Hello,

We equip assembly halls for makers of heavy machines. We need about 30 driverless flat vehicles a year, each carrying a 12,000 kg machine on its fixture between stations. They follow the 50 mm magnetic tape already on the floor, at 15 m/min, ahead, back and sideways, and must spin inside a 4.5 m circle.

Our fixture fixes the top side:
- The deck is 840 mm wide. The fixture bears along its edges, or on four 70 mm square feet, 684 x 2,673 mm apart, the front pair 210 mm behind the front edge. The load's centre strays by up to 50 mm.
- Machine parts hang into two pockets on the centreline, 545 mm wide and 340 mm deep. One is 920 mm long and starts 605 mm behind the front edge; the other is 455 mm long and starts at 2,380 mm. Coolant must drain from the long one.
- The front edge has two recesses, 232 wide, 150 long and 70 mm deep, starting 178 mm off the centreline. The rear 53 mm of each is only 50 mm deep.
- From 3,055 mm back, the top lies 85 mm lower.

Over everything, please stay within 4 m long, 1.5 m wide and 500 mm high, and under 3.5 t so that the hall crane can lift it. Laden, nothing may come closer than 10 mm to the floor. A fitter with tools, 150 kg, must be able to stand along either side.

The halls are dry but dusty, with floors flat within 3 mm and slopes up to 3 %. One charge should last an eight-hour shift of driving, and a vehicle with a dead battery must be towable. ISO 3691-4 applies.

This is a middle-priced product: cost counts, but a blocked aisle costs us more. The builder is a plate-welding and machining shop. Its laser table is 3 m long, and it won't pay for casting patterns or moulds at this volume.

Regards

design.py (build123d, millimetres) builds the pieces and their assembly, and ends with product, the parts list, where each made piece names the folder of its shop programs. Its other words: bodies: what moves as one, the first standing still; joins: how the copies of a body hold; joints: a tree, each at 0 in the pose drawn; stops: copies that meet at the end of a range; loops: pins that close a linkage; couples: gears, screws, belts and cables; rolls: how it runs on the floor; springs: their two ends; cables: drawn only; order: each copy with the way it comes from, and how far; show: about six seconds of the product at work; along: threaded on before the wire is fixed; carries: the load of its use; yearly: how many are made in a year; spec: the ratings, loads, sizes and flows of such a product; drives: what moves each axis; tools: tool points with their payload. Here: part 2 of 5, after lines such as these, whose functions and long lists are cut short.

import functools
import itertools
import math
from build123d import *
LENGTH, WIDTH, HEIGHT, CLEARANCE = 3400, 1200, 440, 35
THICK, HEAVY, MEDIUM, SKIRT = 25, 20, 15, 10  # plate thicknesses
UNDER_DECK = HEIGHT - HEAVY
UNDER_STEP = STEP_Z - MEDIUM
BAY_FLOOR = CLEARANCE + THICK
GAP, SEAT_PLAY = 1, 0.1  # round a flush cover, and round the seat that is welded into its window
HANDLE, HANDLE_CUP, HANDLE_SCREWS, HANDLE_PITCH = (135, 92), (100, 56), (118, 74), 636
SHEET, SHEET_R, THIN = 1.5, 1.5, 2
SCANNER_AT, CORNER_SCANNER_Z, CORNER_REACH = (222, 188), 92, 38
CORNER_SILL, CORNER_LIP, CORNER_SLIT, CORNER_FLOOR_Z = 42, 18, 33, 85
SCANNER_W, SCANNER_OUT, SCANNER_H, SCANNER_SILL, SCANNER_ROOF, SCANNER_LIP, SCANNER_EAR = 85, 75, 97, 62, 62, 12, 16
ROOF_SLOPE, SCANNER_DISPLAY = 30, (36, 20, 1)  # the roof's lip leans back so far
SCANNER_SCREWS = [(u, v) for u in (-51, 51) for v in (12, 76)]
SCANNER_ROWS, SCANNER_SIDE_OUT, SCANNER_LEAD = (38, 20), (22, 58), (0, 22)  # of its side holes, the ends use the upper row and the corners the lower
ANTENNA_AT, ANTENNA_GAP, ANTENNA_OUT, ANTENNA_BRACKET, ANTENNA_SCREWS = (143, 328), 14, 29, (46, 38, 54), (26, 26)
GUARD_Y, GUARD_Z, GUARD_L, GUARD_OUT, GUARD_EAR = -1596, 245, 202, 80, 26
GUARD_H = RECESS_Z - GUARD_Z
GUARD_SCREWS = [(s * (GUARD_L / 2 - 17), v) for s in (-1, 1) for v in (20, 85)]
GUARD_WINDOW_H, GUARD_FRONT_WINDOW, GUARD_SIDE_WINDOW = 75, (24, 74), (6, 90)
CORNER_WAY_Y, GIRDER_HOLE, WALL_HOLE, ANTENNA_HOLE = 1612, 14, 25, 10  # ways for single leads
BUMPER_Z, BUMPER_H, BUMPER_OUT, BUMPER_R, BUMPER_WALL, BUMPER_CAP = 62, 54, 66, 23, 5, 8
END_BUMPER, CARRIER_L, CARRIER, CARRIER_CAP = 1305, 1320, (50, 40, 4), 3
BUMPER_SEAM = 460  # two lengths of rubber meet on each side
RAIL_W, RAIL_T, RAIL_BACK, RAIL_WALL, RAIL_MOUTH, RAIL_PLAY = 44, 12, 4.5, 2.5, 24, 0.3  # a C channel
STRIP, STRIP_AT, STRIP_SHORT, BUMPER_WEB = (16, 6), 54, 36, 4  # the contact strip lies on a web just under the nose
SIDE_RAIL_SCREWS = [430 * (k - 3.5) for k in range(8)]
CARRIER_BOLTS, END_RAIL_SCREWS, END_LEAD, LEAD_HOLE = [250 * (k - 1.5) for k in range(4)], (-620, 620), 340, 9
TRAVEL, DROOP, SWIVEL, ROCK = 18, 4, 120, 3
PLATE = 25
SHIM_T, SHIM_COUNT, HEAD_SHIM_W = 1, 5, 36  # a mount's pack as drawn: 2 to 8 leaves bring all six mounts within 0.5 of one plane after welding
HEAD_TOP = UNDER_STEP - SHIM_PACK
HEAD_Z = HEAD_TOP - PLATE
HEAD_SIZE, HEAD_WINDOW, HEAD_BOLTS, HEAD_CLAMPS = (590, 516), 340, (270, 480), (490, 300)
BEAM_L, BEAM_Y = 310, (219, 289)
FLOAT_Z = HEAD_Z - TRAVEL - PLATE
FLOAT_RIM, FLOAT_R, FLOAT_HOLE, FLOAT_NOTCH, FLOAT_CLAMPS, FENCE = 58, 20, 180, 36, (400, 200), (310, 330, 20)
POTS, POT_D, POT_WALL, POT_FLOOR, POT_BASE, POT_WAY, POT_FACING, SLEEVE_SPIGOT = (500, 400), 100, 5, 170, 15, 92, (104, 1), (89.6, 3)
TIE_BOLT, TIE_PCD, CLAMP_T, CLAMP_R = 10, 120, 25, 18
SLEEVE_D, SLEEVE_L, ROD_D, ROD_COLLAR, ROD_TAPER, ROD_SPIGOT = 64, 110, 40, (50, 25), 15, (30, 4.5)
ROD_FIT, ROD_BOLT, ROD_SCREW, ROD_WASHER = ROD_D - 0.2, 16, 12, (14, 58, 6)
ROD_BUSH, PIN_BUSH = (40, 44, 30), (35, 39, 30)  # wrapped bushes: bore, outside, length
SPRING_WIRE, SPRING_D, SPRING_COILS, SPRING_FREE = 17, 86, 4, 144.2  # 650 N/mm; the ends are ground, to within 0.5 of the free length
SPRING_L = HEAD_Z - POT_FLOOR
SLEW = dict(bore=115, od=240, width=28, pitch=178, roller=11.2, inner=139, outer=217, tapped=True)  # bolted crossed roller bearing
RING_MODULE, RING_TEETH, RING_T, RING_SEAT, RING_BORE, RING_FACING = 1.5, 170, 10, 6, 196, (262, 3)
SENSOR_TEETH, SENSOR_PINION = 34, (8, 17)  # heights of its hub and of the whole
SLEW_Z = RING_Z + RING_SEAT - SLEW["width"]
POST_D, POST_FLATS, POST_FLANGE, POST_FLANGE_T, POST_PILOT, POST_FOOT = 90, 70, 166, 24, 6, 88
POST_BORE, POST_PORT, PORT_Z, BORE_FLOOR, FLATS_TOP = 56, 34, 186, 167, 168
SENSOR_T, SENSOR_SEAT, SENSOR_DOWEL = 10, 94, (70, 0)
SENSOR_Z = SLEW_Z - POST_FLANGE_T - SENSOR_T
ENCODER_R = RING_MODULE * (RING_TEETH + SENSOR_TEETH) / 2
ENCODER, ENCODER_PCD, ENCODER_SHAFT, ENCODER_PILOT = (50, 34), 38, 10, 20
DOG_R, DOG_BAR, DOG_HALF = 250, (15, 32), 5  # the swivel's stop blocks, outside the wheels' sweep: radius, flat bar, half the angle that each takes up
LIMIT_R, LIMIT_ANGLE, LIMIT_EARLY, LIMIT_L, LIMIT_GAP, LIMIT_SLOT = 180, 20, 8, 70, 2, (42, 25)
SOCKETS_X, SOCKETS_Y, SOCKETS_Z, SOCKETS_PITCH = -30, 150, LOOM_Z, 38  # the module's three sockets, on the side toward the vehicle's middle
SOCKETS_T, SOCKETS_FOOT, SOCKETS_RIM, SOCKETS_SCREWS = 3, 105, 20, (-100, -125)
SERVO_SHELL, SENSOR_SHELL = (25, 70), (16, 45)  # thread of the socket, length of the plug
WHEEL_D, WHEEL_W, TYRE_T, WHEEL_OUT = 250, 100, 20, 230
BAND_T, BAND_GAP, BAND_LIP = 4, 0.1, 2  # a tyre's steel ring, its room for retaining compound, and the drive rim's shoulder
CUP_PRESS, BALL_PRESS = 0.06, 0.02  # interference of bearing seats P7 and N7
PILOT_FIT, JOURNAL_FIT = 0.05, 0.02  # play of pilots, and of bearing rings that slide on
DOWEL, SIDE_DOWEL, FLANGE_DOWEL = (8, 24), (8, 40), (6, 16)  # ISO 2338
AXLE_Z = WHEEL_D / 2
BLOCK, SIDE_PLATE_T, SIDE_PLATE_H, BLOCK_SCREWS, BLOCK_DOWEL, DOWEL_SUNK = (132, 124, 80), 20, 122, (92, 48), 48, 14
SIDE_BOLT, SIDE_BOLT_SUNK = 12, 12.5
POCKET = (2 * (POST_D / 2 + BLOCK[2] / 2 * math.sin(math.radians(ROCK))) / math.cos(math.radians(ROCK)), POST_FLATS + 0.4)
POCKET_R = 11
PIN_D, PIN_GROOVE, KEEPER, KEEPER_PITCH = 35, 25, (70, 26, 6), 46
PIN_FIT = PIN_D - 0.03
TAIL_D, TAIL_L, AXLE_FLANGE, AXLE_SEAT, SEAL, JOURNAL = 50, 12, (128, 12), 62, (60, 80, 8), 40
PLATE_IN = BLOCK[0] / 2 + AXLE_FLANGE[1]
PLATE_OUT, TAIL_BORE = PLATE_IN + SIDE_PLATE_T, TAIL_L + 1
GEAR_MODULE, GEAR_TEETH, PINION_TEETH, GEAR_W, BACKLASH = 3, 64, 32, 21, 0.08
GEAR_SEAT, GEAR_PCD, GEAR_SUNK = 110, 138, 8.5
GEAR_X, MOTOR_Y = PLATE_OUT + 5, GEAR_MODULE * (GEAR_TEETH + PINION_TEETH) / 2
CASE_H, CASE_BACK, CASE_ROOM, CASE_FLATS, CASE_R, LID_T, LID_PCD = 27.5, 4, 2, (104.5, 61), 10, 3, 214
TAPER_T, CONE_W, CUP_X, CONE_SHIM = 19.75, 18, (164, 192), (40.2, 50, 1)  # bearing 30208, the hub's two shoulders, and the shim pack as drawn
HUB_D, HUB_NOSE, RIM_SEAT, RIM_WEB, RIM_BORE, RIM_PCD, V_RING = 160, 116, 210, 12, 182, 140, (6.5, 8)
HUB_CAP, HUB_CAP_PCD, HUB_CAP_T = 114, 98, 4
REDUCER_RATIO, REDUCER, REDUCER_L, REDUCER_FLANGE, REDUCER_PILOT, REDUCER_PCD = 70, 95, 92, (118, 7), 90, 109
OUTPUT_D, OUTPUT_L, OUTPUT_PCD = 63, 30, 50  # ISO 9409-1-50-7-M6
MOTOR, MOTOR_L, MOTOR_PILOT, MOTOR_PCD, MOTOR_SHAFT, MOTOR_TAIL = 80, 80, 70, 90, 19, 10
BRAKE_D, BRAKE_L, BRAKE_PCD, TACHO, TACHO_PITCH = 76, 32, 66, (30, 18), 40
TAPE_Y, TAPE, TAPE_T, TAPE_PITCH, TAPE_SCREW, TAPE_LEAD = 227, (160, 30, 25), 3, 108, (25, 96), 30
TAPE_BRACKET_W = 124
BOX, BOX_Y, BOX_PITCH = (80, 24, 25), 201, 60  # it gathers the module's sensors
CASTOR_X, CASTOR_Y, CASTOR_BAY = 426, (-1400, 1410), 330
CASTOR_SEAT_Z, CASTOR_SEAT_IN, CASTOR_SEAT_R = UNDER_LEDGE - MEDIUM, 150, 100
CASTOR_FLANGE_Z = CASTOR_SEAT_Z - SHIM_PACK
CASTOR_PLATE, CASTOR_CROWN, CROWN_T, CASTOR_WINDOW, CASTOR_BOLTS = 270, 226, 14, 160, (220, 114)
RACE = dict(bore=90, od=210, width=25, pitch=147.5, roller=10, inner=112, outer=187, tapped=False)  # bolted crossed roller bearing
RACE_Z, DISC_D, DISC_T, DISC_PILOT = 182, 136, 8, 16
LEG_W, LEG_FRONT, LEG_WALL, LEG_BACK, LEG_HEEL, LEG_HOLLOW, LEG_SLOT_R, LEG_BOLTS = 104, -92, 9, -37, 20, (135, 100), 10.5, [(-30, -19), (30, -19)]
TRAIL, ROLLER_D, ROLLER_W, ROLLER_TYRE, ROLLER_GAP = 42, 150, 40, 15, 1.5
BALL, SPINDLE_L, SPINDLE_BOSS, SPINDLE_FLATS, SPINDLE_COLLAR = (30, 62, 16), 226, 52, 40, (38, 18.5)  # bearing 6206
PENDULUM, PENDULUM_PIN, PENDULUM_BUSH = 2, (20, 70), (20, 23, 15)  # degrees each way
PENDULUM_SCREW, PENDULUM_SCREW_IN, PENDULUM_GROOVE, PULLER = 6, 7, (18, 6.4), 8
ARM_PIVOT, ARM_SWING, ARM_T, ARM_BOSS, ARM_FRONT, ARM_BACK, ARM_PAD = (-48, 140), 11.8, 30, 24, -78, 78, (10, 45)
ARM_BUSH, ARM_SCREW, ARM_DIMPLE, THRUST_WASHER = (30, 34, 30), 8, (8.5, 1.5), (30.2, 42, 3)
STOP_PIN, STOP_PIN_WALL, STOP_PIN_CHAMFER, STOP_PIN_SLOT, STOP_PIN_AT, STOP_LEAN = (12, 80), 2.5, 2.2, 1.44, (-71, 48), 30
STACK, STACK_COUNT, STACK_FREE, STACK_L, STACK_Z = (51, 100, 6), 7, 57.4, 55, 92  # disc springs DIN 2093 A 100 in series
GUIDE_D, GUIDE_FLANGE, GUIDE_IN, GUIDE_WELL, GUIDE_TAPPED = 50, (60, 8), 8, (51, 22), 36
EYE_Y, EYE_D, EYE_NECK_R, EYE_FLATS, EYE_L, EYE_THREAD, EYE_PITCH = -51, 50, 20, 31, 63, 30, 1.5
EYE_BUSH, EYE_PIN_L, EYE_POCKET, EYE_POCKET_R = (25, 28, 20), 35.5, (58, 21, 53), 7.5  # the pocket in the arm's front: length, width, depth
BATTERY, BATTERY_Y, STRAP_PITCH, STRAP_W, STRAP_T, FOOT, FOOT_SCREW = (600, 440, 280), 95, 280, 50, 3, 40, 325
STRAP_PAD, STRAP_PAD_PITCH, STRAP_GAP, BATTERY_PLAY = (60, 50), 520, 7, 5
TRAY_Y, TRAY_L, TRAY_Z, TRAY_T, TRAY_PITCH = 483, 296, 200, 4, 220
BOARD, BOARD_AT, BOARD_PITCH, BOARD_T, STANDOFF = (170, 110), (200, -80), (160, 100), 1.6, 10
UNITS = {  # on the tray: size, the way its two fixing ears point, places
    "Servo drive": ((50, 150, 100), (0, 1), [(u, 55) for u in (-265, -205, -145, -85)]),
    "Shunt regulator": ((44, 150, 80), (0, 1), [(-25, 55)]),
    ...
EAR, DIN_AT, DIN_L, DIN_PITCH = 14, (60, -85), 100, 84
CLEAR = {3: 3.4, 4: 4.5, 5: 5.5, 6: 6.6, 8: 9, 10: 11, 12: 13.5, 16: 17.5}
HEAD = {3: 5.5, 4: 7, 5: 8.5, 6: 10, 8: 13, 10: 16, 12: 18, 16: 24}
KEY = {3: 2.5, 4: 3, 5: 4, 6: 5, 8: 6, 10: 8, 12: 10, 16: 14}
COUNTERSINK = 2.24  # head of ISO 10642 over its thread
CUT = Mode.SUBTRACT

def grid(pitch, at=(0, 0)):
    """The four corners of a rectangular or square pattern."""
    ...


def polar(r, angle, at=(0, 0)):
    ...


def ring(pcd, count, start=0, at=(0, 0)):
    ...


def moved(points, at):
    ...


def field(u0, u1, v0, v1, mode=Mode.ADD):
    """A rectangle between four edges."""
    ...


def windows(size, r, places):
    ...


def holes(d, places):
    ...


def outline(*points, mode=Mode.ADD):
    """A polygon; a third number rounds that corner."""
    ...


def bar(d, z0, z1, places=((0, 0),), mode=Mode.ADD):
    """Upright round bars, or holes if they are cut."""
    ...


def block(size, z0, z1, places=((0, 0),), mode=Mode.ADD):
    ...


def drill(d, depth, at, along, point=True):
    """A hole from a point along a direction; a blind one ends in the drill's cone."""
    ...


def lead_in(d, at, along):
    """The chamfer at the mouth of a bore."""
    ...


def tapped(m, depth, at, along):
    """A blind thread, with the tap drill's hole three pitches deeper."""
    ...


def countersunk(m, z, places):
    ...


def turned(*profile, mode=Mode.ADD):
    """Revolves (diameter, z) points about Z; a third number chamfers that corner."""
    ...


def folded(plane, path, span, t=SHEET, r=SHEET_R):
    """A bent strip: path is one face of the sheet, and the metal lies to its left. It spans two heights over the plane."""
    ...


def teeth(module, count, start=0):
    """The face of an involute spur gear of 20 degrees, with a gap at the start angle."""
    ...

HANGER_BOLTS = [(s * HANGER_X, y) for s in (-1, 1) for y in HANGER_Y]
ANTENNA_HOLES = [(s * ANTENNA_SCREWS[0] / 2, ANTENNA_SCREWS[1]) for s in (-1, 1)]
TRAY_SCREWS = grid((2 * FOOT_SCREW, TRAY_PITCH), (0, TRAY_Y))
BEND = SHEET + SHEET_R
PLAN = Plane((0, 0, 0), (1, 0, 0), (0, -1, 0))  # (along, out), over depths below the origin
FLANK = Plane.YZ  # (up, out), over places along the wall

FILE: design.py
def corner_guard(s):
    """s is 1 on the right, where the nose lies toward -x, and -1 on the left."""
    w, lid = GUARD_L / 2, GUARD_H - BEND - SHEET
    with BuildPart() as guard:
        folded(PLAN, [(w - GUARD_EAR, 0), (w, 0), (w, GUARD_OUT), (-w, GUARD_OUT), (-w, 0), (GUARD_EAR - w, 0)], (-lid, 0))
        folded(FLANK, [(GUARD_H, GUARD_OUT - 45), (GUARD_H, GUARD_OUT), (0, GUARD_OUT)], (BEND - w, w - BEND))
        for side in (-1, 1):
            block((SHEET, BEND + SHEET), BEND + SHEET, GUARD_OUT - BEND - SHEET, [(side * (w - SHEET / 2), (lid + GUARD_H) / 2)])
        block((2 * BEND, 2 * GUARD_WINDOW_H), *GUARD_FRONT_WINDOW, [(-s * w, 0)], CUT)
        block((GUARD_SIDE_WINDOW[1] - GUARD_SIDE_WINDOW[0], 2 * GUARD_WINDOW_H), GUARD_OUT - BEND, GUARD_OUT, [(s * sum(GUARD_SIDE_WINDOW) / 2, 0)], CUT)
        bar(6.4, 0, SHEET, GUARD_SCREWS, CUT)  # for M5 clinch nuts
    return guard.part


def make_right_guard():
    return corner_guard(1)


def make_left_guard():
    return corner_guard(-1)


def roof_lip(out, lip):
    """The top and the foot of a roof's sloping lip, as (up, out)."""
    return (SCANNER_H, out - lip * math.tan(math.radians(ROOF_SLOPE))), (SCANNER_H - lip, out)


def scanner_roof(out, lip):
    w = SCANNER_W / 2
    with BuildPart() as roof:
        folded(FLANK, [(0, 0), (SCANNER_H, 0), *roof_lip(out, lip)], (SHEET - w, w - SHEET))
        block((SCANNER_W + 2 * SCANNER_EAR, SCANNER_H - 10), 0, SHEET, [(0, (SCANNER_H - 10) / 2)])
        bar(CLEAR[5], 0, SHEET, SCANNER_SCREWS, CUT)
        bar(WALL_HOLE, 0, SHEET, [SCANNER_LEAD], CUT)
    return roof.part


def make_scanner_guard():
    w, out, slit = SCANNER_W / 2, SCANNER_OUT, 16
    with BuildPart() as guard:
        folded(PLAN, [(w, SHEET), (w, out), (-w, out), (-w, SHEET)], (-SCANNER_SILL, 0))
        for s in (-1, 1):
            with BuildSketch(FLANK.offset(s * (w - SHEET / 2))):  # the cheek leaves a slit for the beam
                outline((SCANNER_SILL, SHEET), (SCANNER_H, SHEET), *roof_lip(SCANNER_ROOF, SCANNER_LIP), (SCANNER_H - SCANNER_LIP, slit), (SCANNER_SILL, slit))
            extrude(amount=SHEET / 2, both=True)
        block((44, 64), out - BEND, out, [(0, SCANNER_SILL)], CUT)
        for z in SCANNER_SIDE_OUT:
            drill(CLEAR[4], SCANNER_W, (-w, SCANNER_ROWS[0], z), (1, 0, 0), point=False)
    return guard.part


def make_scanner_roof():
    return scanner_roof(SCANNER_ROOF, SCANNER_LIP)


def make_corner_roof():
    return scanner_roof(SCANNER_OUT + CORNER_REACH, CORNER_LIP)


def make_corner_cheek():
    # Cheeks and sill of a corner's guard are welded, since the brake cannot fold so deep a U
    out = SCANNER_OUT + CORNER_REACH
    with BuildPart() as cheek:
        with BuildSketch():
            outline((0, SHEET), (SCANNER_H, SHEET), *roof_lip(out, CORNER_LIP), (SCANNER_H - CORNER_LIP, CORNER_SLIT, 4), (CORNER_SILL, CORNER_SLIT, 4), (CORNER_SILL, out), (0, out))
            holes(CLEAR[4], [(SCANNER_ROWS[1], CORNER_REACH + v) for v in SCANNER_SIDE_OUT])
        extrude(amount=SHEET)
    return cheek.part


def make_corner_sill():
    with BuildPart() as sill:
        block((SCANNER_W - 2 * SHEET, CORNER_SILL), 0, SHEET, [(0, CORNER_SILL / 2)])
    return sill.part


def make_antenna_bracket():
    """Its shelf lies on y = 0; the lower one is the same, turned over."""
    width, high, out = ANTENNA_BRACKET
    with BuildPart() as bracket:
        folded(FLANK, [(0, out), (0, 0), (high, 0)], (-width / 2, width / 2), THIN, THIN)
        fillet(bracket.edges().filter_by(Axis.Y).group_by(Axis.Z)[-1], 12)
        drill(16.5, THIN, (0, 0, ANTENNA_OUT), (0, 1, 0), point=False)
        bar(CLEAR[4], 0, THIN, ANTENNA_HOLES, CUT)
    return bracket.part


# ======== Bumpers: x along the wall, y up, z out of the wall

BUMPER_NOSE = [(BUMPER_H / 2, 0), (BUMPER_H / 2, BUMPER_OUT, BUMPER_R), (-BUMPER_H / 2, BUMPER_OUT, BUMPER_R), (-BUMPER_H / 2, 0)]
BUMPER_HOLLOW = [(s * (BUMPER_H / 2 - BUMPER_WALL), out, r) for s, out, r in
                 ((-1, RAIL_T + BUMPER_WALL, 2), (1, RAIL_T + BUMPER_WALL, 2), (1, STRIP_AT - BUMPER_WEB, 7), (-1, STRIP_AT - BUMPER_WEB, 7))]
END_RUBBER, SIDE_RUBBER = END_BUMPER - 2 * BUMPER_CAP, LENGTH - 2 * BUMPER_CAP
END_WEB, SIDE_WEB = (END_RUBBER - STRIP_SHORT) / 2, (STRIP_SHORT - SIDE_RUBBER) / 2  # where the strip's lead turns in through the web


def rail_section(play=0, mode=Mode.ADD):
    """A C channel. The rubber's solid T foot slides in from the end, and its skirts cover the channel's flanks."""
    field(-RAIL_W / 2 - play, RAIL_W / 2 + play, 0, RAIL_T, mode)
    inside, foot, neck = CUT if mode == Mode.ADD else Mode.ADD, RAIL_W / 2 - RAIL_WALL - play, RAIL_MOUTH / 2 - play
    field(-foot, foot, RAIL_BACK + play, RAIL_T - RAIL_WALL - play, inside)
    field(-neck, neck, RAIL_BACK + play, RAIL_T, inside)


def bumper_rail(length, screws, lead):
    """screws: their places along it, by thread."""
    with BuildPart() as rail:
        with BuildSketch(FLANK):
            rail_section()
        extrude(amount=length / 2, both=True)
        for m, places in screws.items():
            countersunk(m, RAIL_BACK, [(u, 0) for u in places])
        bar(LEAD_HOLE, 0, RAIL_BACK, [(lead, 0)], CUT)
    return rail.part


def make_side_rail():
    return bumper_rail(SIDE_RUBBER, {6: SIDE_RAIL_SCREWS}, 0)


def make_end_rail():
    return bumper_rail(END_RUBBER, {6: CARRIER_BOLTS, 4: END_RAIL_SCREWS}, END_LEAD)


def bumper(x0, x1, lead=None, web=None):
    """The strip is drawn in from the end at web, and its lead runs back through the hollow to the hole at lead."""
    # A touch closes the strip, and the hollow gives 33. The scanners slow the vehicle to 6 m/min before anything can touch it, and so does
    # muting them: laden and downhill it then stops within 12. From the full 15 m/min it takes 43 on the level.
    with BuildPart() as rubber:
        with BuildSketch(FLANK.offset(x0)):
            outline(*BUMPER_NOSE)
            outline(*BUMPER_HOLLOW, mode=CUT)
            field(-STRIP[0] / 2 - GAP, STRIP[0] / 2 + GAP, STRIP_AT, STRIP_AT + STRIP[1] + GAP, CUT)
            rail_section(RAIL_PLAY, CUT)
        extrude(amount=x1 - x0)
        if web:
            bar(LEAD_HOLE, 0, RAIL_T + BUMPER_WALL, [(lead, 0)], CUT)
            bar(LEAD_HOLE, 0, STRIP_AT, [(web, 0)], CUT)
    return rubber.part


def make_side_bumper():
    return bumper(-SIDE_RUBBER / 2, BUMPER_SEAM, 0, SIDE_WEB)


def make_short_bumper():
    return bumper(BUMPER_SEAM, SIDE_RUBBER / 2)


def make_end_bumper():
    return bumper(-END_RUBBER / 2, END_RUBBER / 2, END_LEAD, END_WEB)


def make_bumper_cap():
    with BuildPart() as cap:
        with BuildSketch():
            outline(*BUMPER_NOSE)
        extrude(amount=BUMPER_CAP / 2, both=True)
    return cap.part


def make_bumper_carrier():
    high, out, wall = CARRIER
    with BuildPart() as tube:
        with BuildSketch(FLANK):
            with Locations((0, out / 2)):
                RectangleRounded(high, out, wall + 1)
                RectangleRounded(high - 2 * wall, out - 2 * wall, 1, mode=CUT)
        extrude(amount=CARRIER_L / 2 - CARRIER_CAP, both=True)
        bar(CLEAR[6], 0, out, [(u, 0) for u in CARRIER_BOLTS], CUT)
        bar(4, out / 2, out, [(u, 0) for u in END_RAIL_SCREWS], CUT)
        bar(LEAD_HOLE, 0, out, [(END_LEAD, 0)], CUT)
    return tube.part


def make_carrier_cap():
    with BuildPart() as cap:
        with BuildSketch():
            with Locations((0, CARRIER[1] / 2)):
                RectangleRounded(CARRIER[0], CARRIER[1], CARRIER[2] + 1)
        extrude(amount=CARRIER_CAP / 2, both=True)
    return cap.part


# ======== Suspension and swivel: heights from the floor

POT_PLACES = grid(POTS)
POT_TURNS = [math.degrees(math.atan2(math.copysign(1, y), math.copysign(1, x))) for x, y in POT_PLACES]  # one tie bolt lies toward the plate's corner
TIE_BOLTS = ring(TIE_PCD, 3)
SLEEVE_Z, POT_Z = POT_FLOOR - SLEEVE_L, POT_FLOOR - SLEEVE_SPIGOT[1]
ROD_TIP, ROD_NECK = SLEEVE_Z - DROOP, HEAD_Z - ROD_COLLAR[1] - ROD_TAPER
SOCKET_SHELLS = [SERVO_SHELL, SENSOR_SHELL, SERVO_SHELL]
SLEW_OUTER, SLEW_INNER = ring(SLEW["outer"], 12), ring(SLEW["inner"], 12, 15)
ENCODER_AT = (0, -ENCODER_R)
LIMITS = [polar(LIMIT_R, s * LIMIT_ANGLE - 90) for s in (-1, 1)]
LIMIT_MARK = LIMIT_ANGLE + SWIVEL - LIMIT_EARLY + math.degrees(LIMIT_SLOT[0] / 2 / LIMIT_R)
ENCODER_SCREWS = ring(ENCODER_PCD, 3, -90)
PINION_Z = SENSOR_Z + SENSOR_T + ENCODER[1] + 1


def make_hanger_beam():
    """It fills the height between the front deck and the head plate."""
    high = UNDER_DECK - HEAVY - UNDER_STEP
    with BuildPart() as beam:
        with BuildSketch():
            field(-BEAM_L / 2, BEAM_L / 2, *BEAM_Y)
        extrude(amount=high)
        for x, y in HANGER_BOLTS:
            tapped(12, 30, (x, y, high), (0, 0, -1))
        for s in (-1, 1):
            tapped(16, 30, (s * HEAD_BOLTS[0] / 2, HEAD_BOLTS[1] / 2, 0), (0, 0, 1))
    return beam.part


def make_head_shim():
    with BuildPart() as shim:
        with BuildSketch():
            RectangleRounded(BEAM_L, HEAD_SHIM_W, 4)
            holes(CLEAR[16], ring(HEAD_BOLTS[0], 2))
        extrude(amount=SHIM_T)
    return shim.part


def waist():
    """Room to pass the castors' seats, as the module goes in from below."""
    room = 10
    windows((CASTOR_BAY, CASTOR_BAY + 4 * room), CASTOR_SEAT_R + room, [(s * (CASTOR_X - CASTOR_SEAT_IN - room + CASTOR_BAY / 2), 0) for s in (-1, 1)])


def make_head_plate():
    """Bored recesses place the four rods."""
    with BuildPart() as plate:
        with BuildSketch():
            RectangleRounded(*HEAD_SIZE, 30)
            waist()
            holes(HEAD_WINDOW, [(0, 0)])
            holes(CLEAR[16], grid(HEAD_BOLTS))
            holes(CLEAR[6], grid(HEAD_CLAMPS))  # to hold it on the mill's table
            holes(6, [(x, s * SOCKETS_Y) for x in SOCKETS_SCREWS for s in (-1, 1)])
        extrude(amount=PLATE)
        countersunk(ROD_BOLT, PLATE, POT_PLACES)
        bar(ROD_SPIGOT[0], 0, ROD_SPIGOT[1], POT_PLACES, CUT)
    return plate.part


def make_socket_bracket():
    """It stands on the head plate, under the deck's covers: the module is wired on the bench and plugged in here."""
    half, face = SOCKETS_PITCH + SOCKETS_RIM, SOCKETS_X + SOCKETS_T
    with BuildPart() as bracket:
        folded(Plane.XZ, [(SOCKETS_X - SOCKETS_FOOT, HEAD_TOP), (face, HEAD_TOP), (face, SOCKETS_Z + SOCKETS_RIM)], (-half, half), SOCKETS_T, SOCKETS_T)
        for k, (m, _) in enumerate(SOCKET_SHELLS):
            drill(m + 0.5, SOCKETS_T, (SOCKETS_X, (k - 1) * SOCKETS_PITCH, SOCKETS_Z), (1, 0, 0), point=False)
        bar(CLEAR[6], HEAD_TOP, HEAD_TOP + SOCKETS_T, [(x, 0) for x in SOCKETS_SCREWS], CUT)
    return bracket.part


def make_guide_rod():
    """Its collar centres the spring and runs out in a taper; a washer on its tip stops the drop."""
    (collar, high), spigot, top = ROD_COLLAR, ROD_SPIGOT[0] - PILOT_FIT, HEAD_Z + ROD_SPIGOT[1] - 0.5
    with BuildPart() as rod:
        turned((0, ROD_TIP), (ROD_FIT, ROD_TIP, 1.5), (ROD_FIT, ROD_NECK), (collar, HEAD_Z - high), (collar, HEAD_Z), (spigot, HEAD_Z), (spigot, top, 0.8), (0, top))
        tapped(ROD_BOLT, 28, (0, 0, top), (0, 0, -1))
        tapped(ROD_SCREW, 24, (0, 0, ROD_TIP), (0, 0, 1))
        drill(6, 7, (0, collar / 2, HEAD_Z - high / 2), (0, -1, 0))  # for a pin spanner
    return rod.part


def make_spring():
    with BuildPart() as spring:
        bar(SPRING_D, 0, SPRING_L)
        bar(SPRING_D - 2 * SPRING_WIRE, 0, SPRING_L, mode=CUT)
    return spring.part


def make_floating_plate():
    """The seats of ring gear and pots are faced once the fence and the stop blocks are welded on."""
    with BuildPart() as plate:
        with BuildSketch():
            RectangleRounded(POTS[0] + 2 * FLOAT_RIM, POTS[1] + 2 * FLOAT_RIM, FLOAT_R)
            waist()
            holes(FLOAT_HOLE, [(0, 0)])
            holes(POT_WAY, POT_PLACES)
            holes(TIE_BOLT, [p for at, turn in zip(POT_PLACES, POT_TURNS) for p in ring(TIE_PCD, 3, turn, at)])
            with Locations(*[(x, y + math.copysign(FLOAT_NOTCH / 2, y)) for x, y in grid(HEAD_BOLTS)]):
                SlotOverall(2 * FLOAT_NOTCH, FLOAT_NOTCH, rotation=90, mode=CUT)  # the way to the head bolts
            with Locations(*[Rot(0, 0, s * LIMIT_MARK) * Pos(0, -LIMIT_R) for s in (-1, 1)]):
                SlotOverall(*LIMIT_SLOT, mode=CUT)  # a limit switch loses the plate here, until past the hard stop
            holes(CLEAR[6], grid(FLOAT_CLAMPS))  # to hold it on the mill's table
        extrude(amount=PLATE)
        bar(RING_FACING[0], 0, RING_FACING[1], mode=CUT)
        bar(POT_FACING[0], 0, POT_FACING[1], POT_PLACES, CUT)
        countersunk(8, PLATE, SLEW_OUTER)
    return plate.part


def make_loom_fence():
    """It keeps the cables' loop from between floating plate and head plate."""
    with BuildPart() as fence:
        with BuildSketch():
            Circle(FENCE[1] / 2)
            holes(FENCE[0], [(0, 0)])
        extrude(amount=FENCE[2])
    return fence.part


def make_stop_block():
    """About the swivel axis; its ends are radial, so that two blocks meet face to face."""
    near, far, slope = DOG_R - DOG_BAR[0] / 2, DOG_R + DOG_BAR[0] / 2, math.tan(math.radians(DOG_HALF))
    with BuildPart() as stop:
        with BuildSketch():
            outline((-near * slope, near), (near * slope, near), (far * slope, far), (-far * slope, far))
        extrude(amount=DOG_BAR[1])
    return stop.part


def make_spring_pot():
    """It has no spigot in the floating plate, so it can shift by 1 until its tie bolts are tight."""
    bore, top = POT_D - 2 * POT_WALL, FLOAT_Z + POT_FACING[1]
    with BuildPart() as pot:
        turned((bore, POT_Z), (POT_D, POT_Z), (POT_D, top), (bore, top))
    return pot.part


def make_guide_sleeve():
    """Its rod places it: the tie bolts are done up last, with the four rods in their bushes and the module pressed to its upper stop."""
    base, (spigot, high) = SLEEVE_L - POT_BASE, SLEEVE_SPIGOT
    with BuildPart() as sleeve:
        turned((ROD_BUSH[1], 0, 1), (SLEEVE_D, 0, 1), (SLEEVE_D, base), (POT_D, base, 1), (POT_D, SLEEVE_L - high), (spigot, SLEEVE_L - high), (spigot, SLEEVE_L, 1), (ROD_BUSH[1], SLEEVE_L, 1))
    return sleeve.part


def make_sleeve_clamp():
    """Three tie bolts draw it up under a sleeve's base, and so clamp sleeve and pot to the floating plate."""
    with BuildPart() as clamp:
        with BuildSketch():
            outline(*[(u, v, CLAMP_R) for u, v in ring(TIE_PCD + 4 * CLAMP_R, 3)])
            holes(SLEEVE_D + 2, [(0, 0)])
            holes(CLEAR[TIE_BOLT], TIE_BOLTS)
        extrude(amount=-CLAMP_T)
    return clamp.part


def make_ring_gear():
    """It stands still, seats the swivel ring and turns the encoder's pinion."""
    seat = SLEW["od"] + PILOT_FIT
    with BuildPart() as gear:
        extrude(teeth(RING_MODULE, RING_TEETH), RING_T)
        turned((0, 0), (seat + 1, 0), (seat, 0.5), (seat, RING_SEAT), (RING_BORE, RING_SEAT), (RING_BORE, RING_T), (0, RING_T), mode=CUT)
        bar(CLEAR[8], 0, RING_T, SLEW_OUTER, CUT)
    return gear.part


def make_king_post():
    pilot, seat, under = SLEW["bore"] - PILOT_FIT, SENSOR_SEAT - PILOT_FIT, SLEW_Z - POST_FLANGE_T
    with BuildPart() as post:
        turned((0, POST_FOOT), (POST_D, POST_FOOT, 1), (POST_D, SENSOR_Z), (seat, SENSOR_Z, 1), (seat, under), (POST_FLANGE, under, 1), (POST_FLANGE, SLEW_Z, 1),
               (pilot, SLEW_Z), (pilot, SLEW_Z + POST_PILOT, 1), (POST_BORE, SLEW_Z + POST_PILOT, 2), (POST_BORE, BORE_FLOOR), (0, BORE_FLOOR))
        block((POST_D, 20), POST_FOOT, FLATS_TOP, [(0, s * (POST_FLATS / 2 + 10)) for s in (-1, 1)], CUT)
        for d, z in ((PIN_BUSH[1], AXLE_Z), (POST_PORT, PORT_Z)):
            drill(d, POST_D, (0, -POST_D / 2, z), (0, 1, 0), point=False)
        for s in (-1, 1):
            lead_in(PIN_BUSH[1], (0, s * POST_FLATS / 2, AXLE_Z), (0, -s, 0))
        bar(CLEAR[8], under, SLEW_Z, SLEW_INNER, CUT)
        bar(DOWEL[0], under, SLEW_Z, [SENSOR_DOWEL], CUT)
    return post.part


def make_sensor_plate():
    """The seats of post and encoder are bored together, and set the gears' centres; the dowel takes a blow on the stops."""
    with BuildPart() as plate:
        with BuildSketch():
            half = [(POST_FLANGE / 2, POST_FLANGE / 2, 60), (POST_FLANGE / 2, -LIMIT_R, 30), (30, -DOG_R - 10, 6)]
            outline(*half, *[(-u, *rest) for u, *rest in half[::-1]])
            holes(SENSOR_SEAT, [(0, 0)])
            holes(DOWEL[0], [SENSOR_DOWEL])
            holes(CLEAR[8], SLEW_INNER)
            holes(12.5, LIMITS)
            holes(ENCODER_PILOT, [ENCODER_AT])
            holes(CLEAR[4], moved(ENCODER_SCREWS, ENCODER_AT))
        extrude(amount=SENSOR_T)
    return plate.part


def make_encoder_pinion():
    hub, high = SENSOR_PINION
    with BuildPart() as pinion:
        extrude(Pos(0, 0, hub) * teeth(RING_MODULE, SENSOR_TEETH), high - hub)
        bar(24, 0, hub)
        bar(ENCODER_SHAFT, 0, high, mode=CUT)
        drill(4, 12, (-12, 0, hub / 2), (1, 0, 0), point=False)
    return pinion.part


# ======== Rocker and drive wheels: z along the axle, from the vehicle's middle

KEEPER_Z = PIN_GROOVE / 2 + KEEPER[1] / 2
KEEPER_SCREWS = [(s * KEEPER_PITCH / 2, 0) for s in (-1, 1)]
REDUCER_SCREWS, MOTOR_SCREWS, BRAKE_SCREWS = ring(REDUCER_PCD, 8, 22.5), ring(MOTOR_PCD, 4, 45), ring(BRAKE_PCD, 3, 90)
TACHO_SCREWS, GEAR_SCREWS, CAP_SCREWS = ring(TACHO_PITCH + 6, 2), ring(GEAR_PCD, 6), ring(HUB_CAP_PCD, 4, 45)
TAPE_SCREWS, BOX_SCREWS, RIM_SCREWS = ring(TAPE_PITCH, 2), ring(BOX_PITCH, 2), ring(RIM_PCD, 6, 30)
OUTPUT_DOWEL, *OUTPUT_SCREWS = ring(OUTPUT_PCD, 8)
CASE_SCREWS = [(u, s * v) for u, v in ((0, 48), (90, 40)) for s in (-1, 1)]
LID_SCREWS = [polar(LID_PCD / 2, s * a) for a in (67.5, 112.5, 157.5) for s in (-1, 1)] + [polar(CASE_FLATS[1] - 2, s * 22.5, (MOTOR_Y, 0)) for s in (-1, 1)]
CASE_ROUNDS = [GEAR_MODULE * (count + 2) / 2 + CASE_ROOM for count in (GEAR_TEETH, PINION_TEETH)]
COLLAR_X, NUT_X, LID_X = CUP_X[0] - TAPER_T, CUP_X[1] + TAPER_T, PLATE_OUT + CASE_H
AXLE_THREAD_X, AXLE_PITCH = NUT_X - 0.5, 1.5
AXLE_END, RIM_D, RIM_X, HUB_OUT = 227, WHEEL_D - 2 * TYRE_T, WHEEL_OUT - WHEEL_W, WHEEL_OUT + BAND_LIP
PINION_RECESS, PINION_SUNK, PINION_BORE = PLATE_IN + OUTPUT_L - GEAR_X, 6.5, 25
MOTOR_KEY, BRAKE_KEY, KEYWAY = (6, 6, 25), (3, 3, 12), 2.8  # keys: DIN 6885 A


def make_rocker_block():
    """About the rocker's pivot, in the vehicle's axes."""
    x, y, z = (size / 2 for size in BLOCK)
    with BuildPart() as rocker:
        with BuildSketch():
            Rectangle(*BLOCK[:2])
            windows(POCKET, POCKET_R, [(0, 0)])
        extrude(amount=z, both=True)
        drill(PIN_D, 2 * y, (0, -y, 0), (0, 1, 0), point=False)
        lead_in(PIN_D, (0, y, 0), (0, -1, 0))
        for s in (-1, 1):
            drill(TAIL_D, TAIL_BORE, (s * x, 0, 0), (-s, 0, 0), point=False)
            lead_in(TAIL_D, (s * x, 0, 0), (-s, 0, 0))
            drill(DOWEL[0], DOWEL_SUNK + 2, (s * x, s * BLOCK_DOWEL, 0), (-s, 0, 0))
            for u, v in grid(BLOCK_SCREWS):
                tapped(SIDE_BOLT, 24, (s * x, u, v), (-s, 0, 0))
            for u in (-TAPE_SCREW[0], TAPE_SCREW[0]):
                tapped(5, 10, (u, s * y, TAPE_SCREW[1] - AXLE_Z), (0, -s, 0))
        for u, _ in KEEPER_SCREWS:
            tapped(6, 12, (u, y, KEEPER_Z), (0, -1, 0))
    return rocker.part


def make_rocker_pin():
    d, half, groove = PIN_FIT, BLOCK[1] / 2, KEEPER[2] + 0.8
    with BuildPart() as pin:
        turned((0, -half), (d, -half, 1), (d, half), (PIN_GROOVE, half), (PIN_GROOVE, half + groove), (d, half + groove), (d, half + 12, 1), (0, half + 12))
    return pin.part


def make_keeper():
    with BuildPart() as keeper:
        with BuildSketch():
            RectangleRounded(*KEEPER[:2], 3)
            holes(CLEAR[6], KEEPER_SCREWS)
        extrude(amount=KEEPER[2])
    return keeper.part

def make_side_plate():
    """The axle places it, and a dowel clocks it; its bolts clamp the axle's flange to the rocker."""
    with BuildPart() as plate:
        with BuildSketch():
            with Locations((MOTOR_Y / 2, 0)):
                RectangleRounded(MOTOR_Y + BLOCK[1], SIDE_PLATE_H, 8)
            holes(AXLE_SEAT, [(0, 0)])
            holes(REDUCER_PILOT, [(MOTOR_Y, 0)])
            holes(DOWEL[0], [(BLOCK_DOWEL, 0)])
            holes(5, moved(REDUCER_SCREWS, (MOTOR_Y, 0)))
        extrude(amount=SIDE_PLATE_T)
        lead_in(AXLE_SEAT, (0, 0, 0), (0, 0, 1))
        lead_in(REDUCER_PILOT, (MOTOR_Y, 0, 0), (0, 0, 1))
        with Locations(*[(u, v, SIDE_PLATE_T) for u, v in grid(BLOCK_SCREWS)]):
            CounterBoreHole(CLEAR[SIDE_BOLT] / 2, (HEAD[SIDE_BOLT] + 1) / 2, SIDE_BOLT_SUNK)
        for u, v in CASE_SCREWS:
            tapped(4, 10, (u, v, SIDE_PLATE_T), (0, 0, -1))
    return plate.part


def round_the_gears(big, small, apart=MOTOR_Y):
    """The outline that a belt would take round two circles."""
    angle = math.degrees(math.acos((big - small) / apart))
    with BuildSketch(mode=Mode.PRIVATE) as shape:
        Circle(big)
        with Locations((apart, 0)):
            Circle(small)
        outline(polar(big, angle), polar(big, -angle), polar(small, -angle, (apart, 0)), polar(small, angle, (apart, 0)))
    return shape.sketch


def case_outline():
    """Part of an octagon round each gear; the corners take the lid's screws."""
    big, small = (flat / math.cos(math.radians(22.5)) for flat in CASE_FLATS)
    half = [polar(small, a, (MOTOR_Y, 0)) for a in (22.5, 67.5)] + [polar(big, a) for a in (67.5, 112.5, 157.5)]
    outline(*[(u, v, CASE_R) for u, v in half], *[(u, -v, CASE_R) for u, v in half[::-1]])


def make_gear_case():
    """It is packed with grease, and bedded on the side plate and under the lid in sealant."""
    with BuildPart() as case:
        with BuildSketch():
            case_outline()
            holes(SEAL[0] + 4, [(0, 0)])
            holes(OUTPUT_D + 4, [(MOTOR_Y, 0)])
            holes(HEAD[SIDE_BOLT] + 2, grid(BLOCK_SCREWS))
        extrude(amount=CASE_H)
        extrude(Pos(0, 0, CASE_BACK) * round_the_gears(*CASE_ROUNDS), CASE_H, dir=(0, 0, 1), mode=CUT)
        countersunk(4, CASE_BACK, CASE_SCREWS)
        for u, v in LID_SCREWS:
            tapped(4, 11, (u, v, CASE_H), (0, 0, -1))
    return case.part


def make_pinion_lid():
    """It shuts both gears in; the hub's V-ring runs on its face."""
    with BuildPart() as lid:
        with BuildSketch():
            case_outline()
            holes(HUB_D + 2, [(0, 0)])
        extrude(amount=LID_T)
        countersunk(4, LID_T, LID_SCREWS)
    return lid.part


def make_stub_axle():
    """Its tail centres it on the rocker, and its flange takes the wheel's moment."""
    tail, seat, journal, relief = TAIL_D - PILOT_FIT, AXLE_SEAT - PILOT_FIT, JOURNAL - JOURNAL_FIT, JOURNAL - 2.4
    root, flange = BLOCK[0] / 2, AXLE_FLANGE[0]
    with BuildPart() as axle:
        turned((0, root - TAIL_L), (tail, root - TAIL_L, 1), (tail, root), (flange, root), (flange, PLATE_IN, 1), (seat, PLATE_IN), (seat, PLATE_OUT - 2), (SEAL[0], PLATE_OUT),
               (SEAL[0], COLLAR_X, 2), (journal, COLLAR_X), (journal, AXLE_THREAD_X - 2 * AXLE_PITCH), (relief, AXLE_THREAD_X - 2 * AXLE_PITCH), (relief, AXLE_THREAD_X),
               (journal, AXLE_THREAD_X), (journal, AXLE_END, 1.2), (0, AXLE_END))
        bar(CLEAR[SIDE_BOLT], root, PLATE_IN, grid(BLOCK_SCREWS), CUT)
        bar(CLEAR[DOWEL[0]], root, PLATE_IN, [(BLOCK_DOWEL, 0)], CUT)
    return axle.part


def make_cone_spacer():
    """Shims of 1 to 1.8 beside it, picked in steps of 0.05 for each hub, leave 0.05 to 0.1 of end play with the axle nut done up tight."""
    z0, z1 = COLLAR_X + CONE_W, NUT_X - CONE_W - CONE_SHIM[2]
    with BuildPart() as spacer:
        turned((JOURNAL + 0.2, z0, 0.5), (49, z0), (49, z1), (JOURNAL + 0.2, z1, 0.5))
    return spacer.part


def make_wheel_hub():
    seat, shoulder, cup, nose = GEAR_SEAT - PILOT_FIT, GEAR_X + GEAR_W, SEAL[1] - CUP_PRESS, HUB_NOSE - PILOT_FIT
    with BuildPart() as hub:
        turned((cup, GEAR_X, 1), (seat, GEAR_X, 1), (seat, shoulder), (HUB_D, shoulder), (HUB_D, RIM_SEAT, 1.5), (nose, RIM_SEAT), (nose, HUB_OUT, 1),
               (cup, HUB_OUT, 1), (cup, CUP_X[1]), (70, CUP_X[1]), (70, CUP_X[0]), (cup, CUP_X[0]))
        for m, depth, places, z, way in ((8, 16, GEAR_SCREWS, shoulder, 1), (8, 16, RIM_SCREWS, RIM_SEAT, -1), (5, 10, CAP_SCREWS, HUB_OUT, -1)):
            for u, v in places:
                tapped(m, depth, (u, v, z), (0, 0, way))
    return hub.part


def make_wheel_rim():
    """It comes off with its tyre and leaves the bearings alone; the gear case opens behind it."""
    rim, lip, web = RIM_D - BAND_GAP, RIM_D + 1.5 * BAND_T, RIM_SEAT + RIM_WEB
    with BuildPart() as wheel:
        turned((RIM_BORE, RIM_X, 1), (rim, RIM_X, 1), (rim, WHEEL_OUT), (lip, WHEEL_OUT), (lip, HUB_OUT), (RIM_BORE, HUB_OUT, 1), (RIM_BORE, web),
               (HUB_NOSE, web), (HUB_NOSE, RIM_SEAT, 1), (RIM_BORE, RIM_SEAT))
        bar(CLEAR[8], RIM_SEAT, web, RIM_SCREWS, CUT)
    return wheel.part


def make_hub_cap():
    spigot = SEAL[1] - 0.2
    with BuildPart() as cap:
        turned((0, -3), (spigot, -3, 0.5), (spigot, 0), (HUB_CAP, 0), (HUB_CAP, HUB_CAP_T, 1), (0, HUB_CAP_T))
        bar(CLEAR[5], 0, HUB_CAP_T, CAP_SCREWS, CUT)
    return cap.part


def make_wheel_gear():
    with BuildPart() as gear:
        extrude(teeth(GEAR_MODULE, GEAR_TEETH), GEAR_W)
        turned((0, 0), (GEAR_SEAT, 0), (GEAR_SEAT, GEAR_W - 1), (GEAR_SEAT + 2, GEAR_W), (0, GEAR_W), mode=CUT)
        bar(CLEAR[8], 0, GEAR_W, GEAR_SCREWS, CUT)
        bar(HEAD[8] + 1, 0, GEAR_SUNK, GEAR_SCREWS, CUT)
    return gear.part


def make_drive_pinion():
    """It sits over the reducer's output flange, close to its bearings."""
    seat = OUTPUT_D + PILOT_FIT
    with BuildPart() as pinion:
        extrude(teeth(GEAR_MODULE, PINION_TEETH), GEAR_W)
        turned((0, 0), (seat + 1, 0), (seat, 0.5), (seat, PINION_RECESS), (PINION_BORE, PINION_RECESS), (PINION_BORE, GEAR_W), (0, GEAR_W), mode=CUT)
        bar(FLANGE_DOWEL[0], 0, GEAR_W, [OUTPUT_DOWEL], CUT)
        with Locations(*[(u, v, GEAR_W) for u, v in OUTPUT_SCREWS]):
            CounterBoreHole(CLEAR[6] / 2, (HEAD[6] + 1) / 2, PINION_SUNK)
    return pinion.part


def make_tape_bracket():
    """Aluminium, so that it leaves the tape's field alone; in the vehicle's axes."""
    foot, tip = CLEARANCE + TAPE[2], TAPE_Y + TAPE[1] / 2
    with BuildPart() as bracket:
        folded(Plane.YZ, [(BLOCK[1] / 2, TAPE_SCREW[1] + 8), (BLOCK[1] / 2, foot), (tip, foot)], (-TAPE_BRACKET_W / 2, TAPE_BRACKET_W / 2), TAPE_T, TAPE_T + 1)
        bar(CLEAR[4], foot, foot + TAPE_T, moved(TAPE_SCREWS, (0, TAPE_Y)) + moved(BOX_SCREWS, (0, BOX_Y)), CUT)
        bar(10, foot, foot + TAPE_T, [(TAPE_LEAD, TAPE_Y)], CUT)
        for u in (-TAPE_SCREW[0], TAPE_SCREW[0]):
            drill(CLEAR[5], TAPE_T, (u, BLOCK[1] / 2, TAPE_SCREW[1]), (0, 1, 0), point=False)
    return bracket.part


# ======== Castor


def swung(point, angle):
    """Where a point of the arm comes to, as the arm turns about its pivot."""
    return tuple(Vector(ARM_PIVOT) + (Vector(point) - Vector(ARM_PIVOT)).rotate(Axis.Z, angle))[:2]


RACE_OUTER, RACE_INNER = ring(RACE["outer"], 12), ring(RACE["inner"], 12)
RACE_TOP, LEG_TOP, ROLLER_RIM = RACE_Z + RACE["width"], RACE_Z - DISC_T, ROLLER_D - 2 * ROLLER_TYRE
LEG_SLOT = ARM_T + 2 * THRUST_WASHER[2] + 0.2
ROLLERS_X = (SPINDLE_COLLAR[1], SPINDLE_COLLAR[1] + ROLLER_W + ROLLER_GAP)  # from the middle: the arm, a collar, a wheel, a shim, a wheel
ROLLER_OUT = ROLLERS_X[1] + ROLLER_W
SPINDLE_AT, EYE_AT = (TRAIL, ROLLER_D / 2), (EYE_Y, STACK_Z)
ARM_WINDOW = (SPINDLE_FLATS + 0.4, SPINDLE_BOSS * math.cos(math.radians(PENDULUM)) + ARM_T * math.sin(math.radians(PENDULUM)))
ARM_PIN_FIT, ARM_PIN_L, SPINDLE_FIT = ARM_BUSH[0] - 0.03, LEG_W - 4, BALL[0] - JOURNAL_FIT
SPINDLE_THREAD_X, PENDULUM_DEEP, PENDULUM_FIT = ROLLER_OUT - 0.5, PENDULUM_PIN[1] + 1, PENDULUM_PIN[0] - 0.03
PENDULUM_SCREW_AT = (ARM_BACK - PENDULUM_SCREW_IN, SPINDLE_AT[1])
EYE_PIN_FIT, GUIDE_DRILLED = EYE_BUSH[0] - 0.03, GUIDE_TAPPED + 3 * EYE_PITCH


def make_castor_plate():
    """Its crown rises through the seat; the ring's face and pilot are turned together."""
    pilot, low, top = RACE["od"] + PILOT_FIT, CASTOR_FLANGE_Z - MEDIUM, RACE_TOP + CROWN_T
    with BuildPart() as plate:
        turned((pilot, low, 1), (CASTOR_PLATE, low), (CASTOR_PLATE, CASTOR_FLANGE_Z), (CASTOR_CROWN, CASTOR_FLANGE_Z), (CASTOR_CROWN, top, 1), (CASTOR_WINDOW, top), (CASTOR_WINDOW, RACE_TOP), (pilot, RACE_TOP))
        bar(8, RACE_TOP, top, RACE_OUTER, CUT)
        bar(CLEAR[10], low, CASTOR_FLANGE_Z, grid(CASTOR_BOLTS), CUT)
    return plate.part


def make_seat_shim():
    with BuildPart() as shim:
        with BuildSketch():
            Circle(CASTOR_PLATE / 2)
            holes(CASTOR_CROWN + GAP, [(0, 0)])
            holes(CLEAR[10], grid(CASTOR_BOLTS))
        extrude(amount=SHIM_T)
    return shim.part


def make_castor_disc():
    pilot = RACE["bore"] - 0.1
    with BuildPart() as disc:
        turned((0, -DISC_T), (DISC_D, -DISC_T, 0.5), (DISC_D, 0, 0.5), (pilot, 0), (pilot, DISC_PILOT, 1), (0, DISC_PILOT))
        bar(CLEAR[12], -DISC_T, DISC_PILOT, LEG_BOLTS, CUT)
        with Locations(Location((0, 0, -DISC_T), (180, 0, 0))):
            countersunk(8, 0, RACE_INNER)
    return disc.part


def make_castor_leg():
    """Seen from the side: a fork round the arm. Its hardened front seats the disc springs, and its back is hollowed for the inner wheels."""
    half, wall = LEG_W / 2, LEG_FRONT + LEG_WALL
    with BuildPart() as leg:
        with BuildSketch():
            outline((LEG_FRONT, CLEARANCE), (LEG_BACK, CLEARANCE, 8), (LEG_BACK, *LEG_HOLLOW), (LEG_HEEL, LEG_TOP - 6), (LEG_HEEL, LEG_TOP), (LEG_FRONT, LEG_TOP, 20))
            holes(ARM_BUSH[1], [ARM_PIVOT])
            holes(STOP_PIN[0], [STOP_PIN_AT])
        extrude(amount=half, both=True)
        with BuildSketch(Plane.XZ):
            outline((wall, -LEG_SLOT / 2, LEG_SLOT_R), (2 * LEG_HEEL, -LEG_SLOT / 2), (2 * LEG_HEEL, LEG_SLOT / 2), (wall, LEG_SLOT / 2, LEG_SLOT_R))
        extrude(amount=-RACE_Z, mode=CUT)
        drill(*GUIDE_WELL, (LEG_FRONT, STACK_Z, 0), (1, 0, 0), point=False)
        lead_in(GUIDE_WELL[0], (LEG_FRONT, STACK_Z, 0), (1, 0, 0))
        for s in (-1, 1):
            lead_in(ARM_BUSH[1], (*ARM_PIVOT, s * half), (0, 0, -s))
        for x, y in LEG_BOLTS:
            tapped(12, 24, (y, LEG_TOP, x), (0, -1, 0))
    return leg.part


def make_castor_arm():
    """A bell crank: as the wheels rise, it draws the spring guide back. Its chin rests on the stop pin, and its pad meets the disc at the top of the travel.
    The spindle rocks in its window until the boss meets the window's edges."""
    (y, z), top, slope = polar(STOP_PIN[0] / 2, STOP_LEAN, STOP_PIN_AT), ARM_PIVOT[1] + ARM_BOSS, math.tan(math.radians(STOP_LEAN))
    chin = [(ARM_FRONT, z + (y - ARM_FRONT) / slope, 15), (y + (z - CLEARANCE) * slope, CLEARANCE, 8)]
    pad = [(*swung((u, LEG_TOP), -ARM_SWING), 15) for u in ARM_PAD[::-1]]
    with BuildPart() as arm:
        with BuildSketch():
            outline(*chin, (ARM_BACK, CLEARANCE, 15), (ARM_BACK, 110, 20), *pad, (ARM_PIVOT[0] - ARM_BOSS, top, 20), (ARM_FRONT, STACK_Z + 18, 30))
            holes(ARM_BUSH[0], [ARM_PIVOT])
            holes(EYE_BUSH[0], [EYE_AT])
            windows(ARM_WINDOW, POCKET_R, [SPINDLE_AT])
        extrude(amount=ARM_T / 2, both=True)
        drill(PENDULUM_PIN[0], PENDULUM_DEEP, (ARM_BACK, SPINDLE_AT[1], 0), (-1, 0, 0))
        bar(PENDULUM_SCREW, 0, ARM_T / 2, [PENDULUM_SCREW_AT], CUT)
        with BuildSketch(Plane.YZ.offset(ARM_FRONT)):
            with Locations((STACK_Z, 0)):
                RectangleRounded(*EYE_POCKET[:2], EYE_POCKET_R)
        extrude(amount=EYE_POCKET[2], mode=CUT)
        drill(ARM_SCREW, ARM_BOSS, (ARM_PIVOT[0], top, 0), (0, -1, 0), point=False)
        for d, at in ((ARM_BUSH[0], ARM_PIVOT), (EYE_BUSH[0], EYE_AT)):
            lead_in(d, (*at, -ARM_T / 2), (0, 0, 1))
    return arm.part


def make_arm_pin():
    """A set screw in its dimple locks it in the arm, so it turns in the leg's bushes."""
    half, (dimple, deep) = ARM_PIN_L / 2, ARM_DIMPLE
    with BuildPart() as pin:
        turned((0, -half), (ARM_PIN_FIT, -half, 1), (ARM_PIN_FIT, half, 1), (0, half))
        drill(dimple, deep, (0, ARM_BUSH[0] / 2, 0), (0, -1, 0), point=False)
    return pin.part


def make_pendulum_pin():
    """z = 0 is the arm's back. A set screw in its groove locks it in the arm, and its end is tapped for a puller."""
    d, (floor, wide) = PENDULUM_FIT, PENDULUM_GROOVE
    near, far = wide / 2 - PENDULUM_SCREW_IN, -wide / 2 - PENDULUM_SCREW_IN
    with BuildPart() as pin:
        turned((0, -PENDULUM_PIN[1]), (d, -PENDULUM_PIN[1], 1), (d, far), (floor, far), (floor, near), (d, near), (d, 0, 0.5), (0, 0))
        tapped(PULLER, 8, (0, 0, 0), (0, 0, -1))
    return pin.part


def make_spring_guide():
    """z = 0 is the leg's front. It is screwed onto its eye, with threadlocker, until the disc springs have their fitted length."""
    flange, top = GUIDE_FLANGE[0], STACK_L + GUIDE_FLANGE[1]
    with BuildPart() as guide:
        turned((0, -GUIDE_IN), (GUIDE_D, -GUIDE_IN, 1), (GUIDE_D, STACK_L), (flange, STACK_L), (flange, top, 1), (0, top))
        for d, depth in ((EYE_THREAD, GUIDE_TAPPED), (EYE_THREAD - EYE_PITCH, GUIDE_DRILLED)):
            drill(d, depth, (0, 0, -GUIDE_IN), (0, 0, 1), point=False)
        for u, v in ring(36, 2, 90):
            drill(6, 7, (u, v, top), (0, 0, -1))  # for a face spanner
    return guide.part


def make_guide_eye():
    """z = 0 is its pin. A ball head on a threaded shank, flattened to the length of its bush."""
    _, seat, wide = EYE_BUSH
    with BuildPart() as eye:
        Sphere(EYE_D / 2)
        turned((0, 0), (EYE_THREAD, 0), (EYE_THREAD, EYE_L, EYE_PITCH), (0, EYE_L))
        fillet(eye.faces().filter_by(GeomType.CYLINDER)[0].edges().sort_by(Axis.Z)[0], EYE_NECK_R)
        block((EYE_D, EYE_D), -EYE_D, EYE_FLATS, [(s * (wide + EYE_D) / 2, 0) for s in (-1, 1)], CUT)
        drill(seat, wide, (wide / 2, 0, 0), (-1, 0, 0), point=False)
        lead_in(seat, (wide / 2, 0, 0), (-1, 0, 0))
    return eye.part


def make_eye_pin():
    """It lies in the arm's cheeks, and the leg's fork shuts it in at both ends."""
    half = EYE_PIN_L / 2
    with BuildPart() as pin:
        turned((0, -half), (EYE_PIN_FIT, -half, 1), (EYE_PIN_FIT, half, 1), (0, half))
    return pin.part


def make_castor_spindle():
    """It rocks on a pin through its boss. Each nut clamps inner rings, spacers and shim against a collar."""
    relief, shoulder, (collar, out) = BALL[0] - 2.4, SPINDLE_THREAD_X - 2 * AXLE_PITCH, SPINDLE_COLLAR
    half = [(SPINDLE_BOSS, ARM_T / 2), (collar, ARM_T / 2), (collar, out), (SPINDLE_FIT, out), (SPINDLE_FIT, shoulder), (relief, shoulder), (relief, SPINDLE_THREAD_X),
            (SPINDLE_FIT, SPINDLE_THREAD_X), (SPINDLE_FIT, SPINDLE_L / 2, 1.2), (0, SPINDLE_L / 2)]
    with BuildPart() as spindle:
        turned(*[(d, -z, *rest) for d, z, *rest in half[::-1]], *half)
        block((20, SPINDLE_BOSS), -ARM_T, ARM_T, [(s * (SPINDLE_FLATS / 2 + 10), 0) for s in (-1, 1)], CUT)
        drill(PENDULUM_BUSH[1], SPINDLE_FLATS, (-SPINDLE_FLATS / 2, 0, 0), (1, 0, 0), point=False)
        for s in (-1, 1):
            lead_in(PENDULUM_BUSH[1], (s * SPINDLE_FLATS / 2, 0, 0), (-s, 0, 0))
    return spindle.part


def make_castor_hub():
    rim, bore, seat, shoulder = ROLLER_RIM - BAND_GAP, BALL[1] - BALL_PRESS, ROLLER_W - BALL[2], BALL[1] - 6
    with BuildPart() as hub:
        turned((bore, 0, 1), (rim, 0, 1), (rim, ROLLER_W), (bore, ROLLER_W, 1), (bore, seat), (shoulder, seat), (shoulder, BALL[2]), (bore, BALL[2]))
    return hub.part


# ======== Battery bay


def ears(name):
    """Where a unit's two screws sit, from its middle."""
    size, way, _ = UNITS[name]
    return [(s * way[0] * (size[0] + EAR) / 2, s * way[1] * (size[1] + EAR) / 2) for s in (-1, 1)]


UNIT_SCREWS = [p for name, (_, _, places) in UNITS.items() for at in places for p in moved(ears(name), at)]
DIN_SCREWS = [(s * DIN_PITCH / 2, 0) for s in (-1, 1)]


def hat(high, length, t):
    """A top with two legs and two feet, standing on z = 0."""
    x, toe = BATTERY[0] / 2 + 3, BATTERY[0] / 2 + FOOT
    folded(Plane.XZ, [(-toe, 0), (-x, 0), (-x, high), (x, high), (x, 0), (toe, 0)], (-length / 2, length / 2), t, t)


def make_battery_strap():
    with BuildPart() as strap:
        hat(BATTERY[2] + STRAP_GAP, STRAP_W, STRAP_T)
        bar(CLEAR[8], 0, STRAP_T, [(s * FOOT_SCREW, 0) for s in (-1, 1)], CUT)
    return strap.part


def make_tray():
    top = TRAY_Z - BAY_FLOOR
    with BuildPart() as tray:
        hat(top - TRAY_T, TRAY_L, TRAY_T)
        bar(CLEAR[8], 0, TRAY_T, moved(TRAY_SCREWS, (0, -TRAY_Y)), CUT)
        bar(4, top - TRAY_T, top, UNIT_SCREWS + moved(DIN_SCREWS, DIN_AT), CUT)
        bar(3, top - TRAY_T, top, grid(BOARD_PITCH, BOARD_AT), CUT)
    return tray.part


def make_relay_board():
    with BuildPart() as board:
        with BuildSketch():
            Rectangle(*BOARD)
            holes(3.2, grid(BOARD_PITCH))
        extrude(amount=BOARD_T)
    return board.part


# ======== Standard parts


def hex_socket(key, z, depth):
    with BuildSketch(Plane.XY.offset(z)) as socket:
        RegularPolygon(key / 2, 6, major_radius=False)
    extrude(socket.sketch, -depth, mode=CUT)


def make_cap_screw(m, length):
    with BuildPart() as screw:
        turned((0, -length), (m, -length), (m, 0), (HEAD[m], 0), (HEAD[m], m, m / 10), (0, m))
        hex_socket(KEY[m], m, 0.55 * m)
    return screw.part


def make_flat_screw(m, length):
    with BuildPart() as screw:
        turned((0, -length), (m, -length), (m, (1 - COUNTERSINK) * m / 2), (COUNTERSINK * m, 0), (0, 0))
        hex_socket(KEY[m] - 1, 0, 0.44 * m)
    return screw.part


def make_button_screw(m, length):
    d, h = 1.9 * m, 0.55 * m
    with BuildPart() as screw:
        turned((0, -length), (m, -length), (m, 0), (d, 0), (d, 0.15 * h), (0.8 * d, 0.65 * h), (0.45 * d, h), (0, h))
        hex_socket(KEY[m] - 1, h, 0.7 * h)
    return screw.part


def make_set_screw(m, length):
    with BuildPart() as screw:
        turned((0, -length), (m, -length, 0.45), (m, 0), (0, 0))
        hex_socket(m / 2, 0, 0.58 * m)
    return screw.part


def make_nut(m, flats, high, collar=0):
    with BuildPart() as nut:
        with BuildSketch():
            RegularPolygon(flats / 2, 6, major_radius=False)
        extrude(amount=high)
        if collar:
            bar(0.94 * flats, high, high + collar)
        bar(m, 0, high + collar, mode=CUT)
    return nut.part


def make_sleeve(bore, od, length):
    """Washers, spacers and wrapped bushes."""
    with BuildPart() as sleeve:
        edge = min(0.5, (od - bore) / 8, length / 8)
        turned((bore, 0), (od, 0, edge), (od, length, edge), (bore, length))
    return sleeve.part


def make_dowel(d, length):
    with BuildPart() as pin:
        turned((0, 0), (d, 0, d / 10), (d, length, d / 10), (0, length))
    return pin.part


def make_stop_pin():
    """A spring pin, as it sits in its hole. Its slot lies in the line of the load, away from the arm."""
    d, length = STOP_PIN
    with BuildPart() as pin:
        with Locations((0, 0, -length / 2)):
            Cylinder(d / 2, length)
            chamfer(pin.edges().filter_by(GeomType.CIRCLE), STOP_PIN_CHAMFER, 0.5 * STOP_PIN_WALL)
            Cylinder(d / 2 - STOP_PIN_WALL, length, mode=CUT)
        with Locations((0, -d / 2, -length / 2)):
            Box(STOP_PIN_SLOT, d, length, mode=CUT)
    return pin.part


def make_clinch_nut():
    with BuildPart() as nut:
        turned((5, -0.9), (6.4, -0.9), (6.4, 0), (8.7, 0), (8.7, 2), (5, 2))
    return nut.part


# ======== Bought fittings of the outside: z out of the wall


def make_handle():
    with BuildPart() as handle:
        with BuildSketch():
            RectangleRounded(*HANDLE, 4)
        extrude(amount=3)
        block(HANDLE_CUP, -12, 0)
        block((HANDLE_CUP[0] - 4, HANDLE_CUP[1] - 4), -10, 3, mode=CUT)
        block((HANDLE_CUP[0] - 4, 9), -4, 2, [(0, -17)])  # the folded bail
        block((8, 40), -4, 2, [(s * (HANDLE_CUP[0] / 2 - 6), 0) for s in (-1, 1)])
        countersunk(4, 3, grid(HANDLE_SCREWS))
    return handle.part
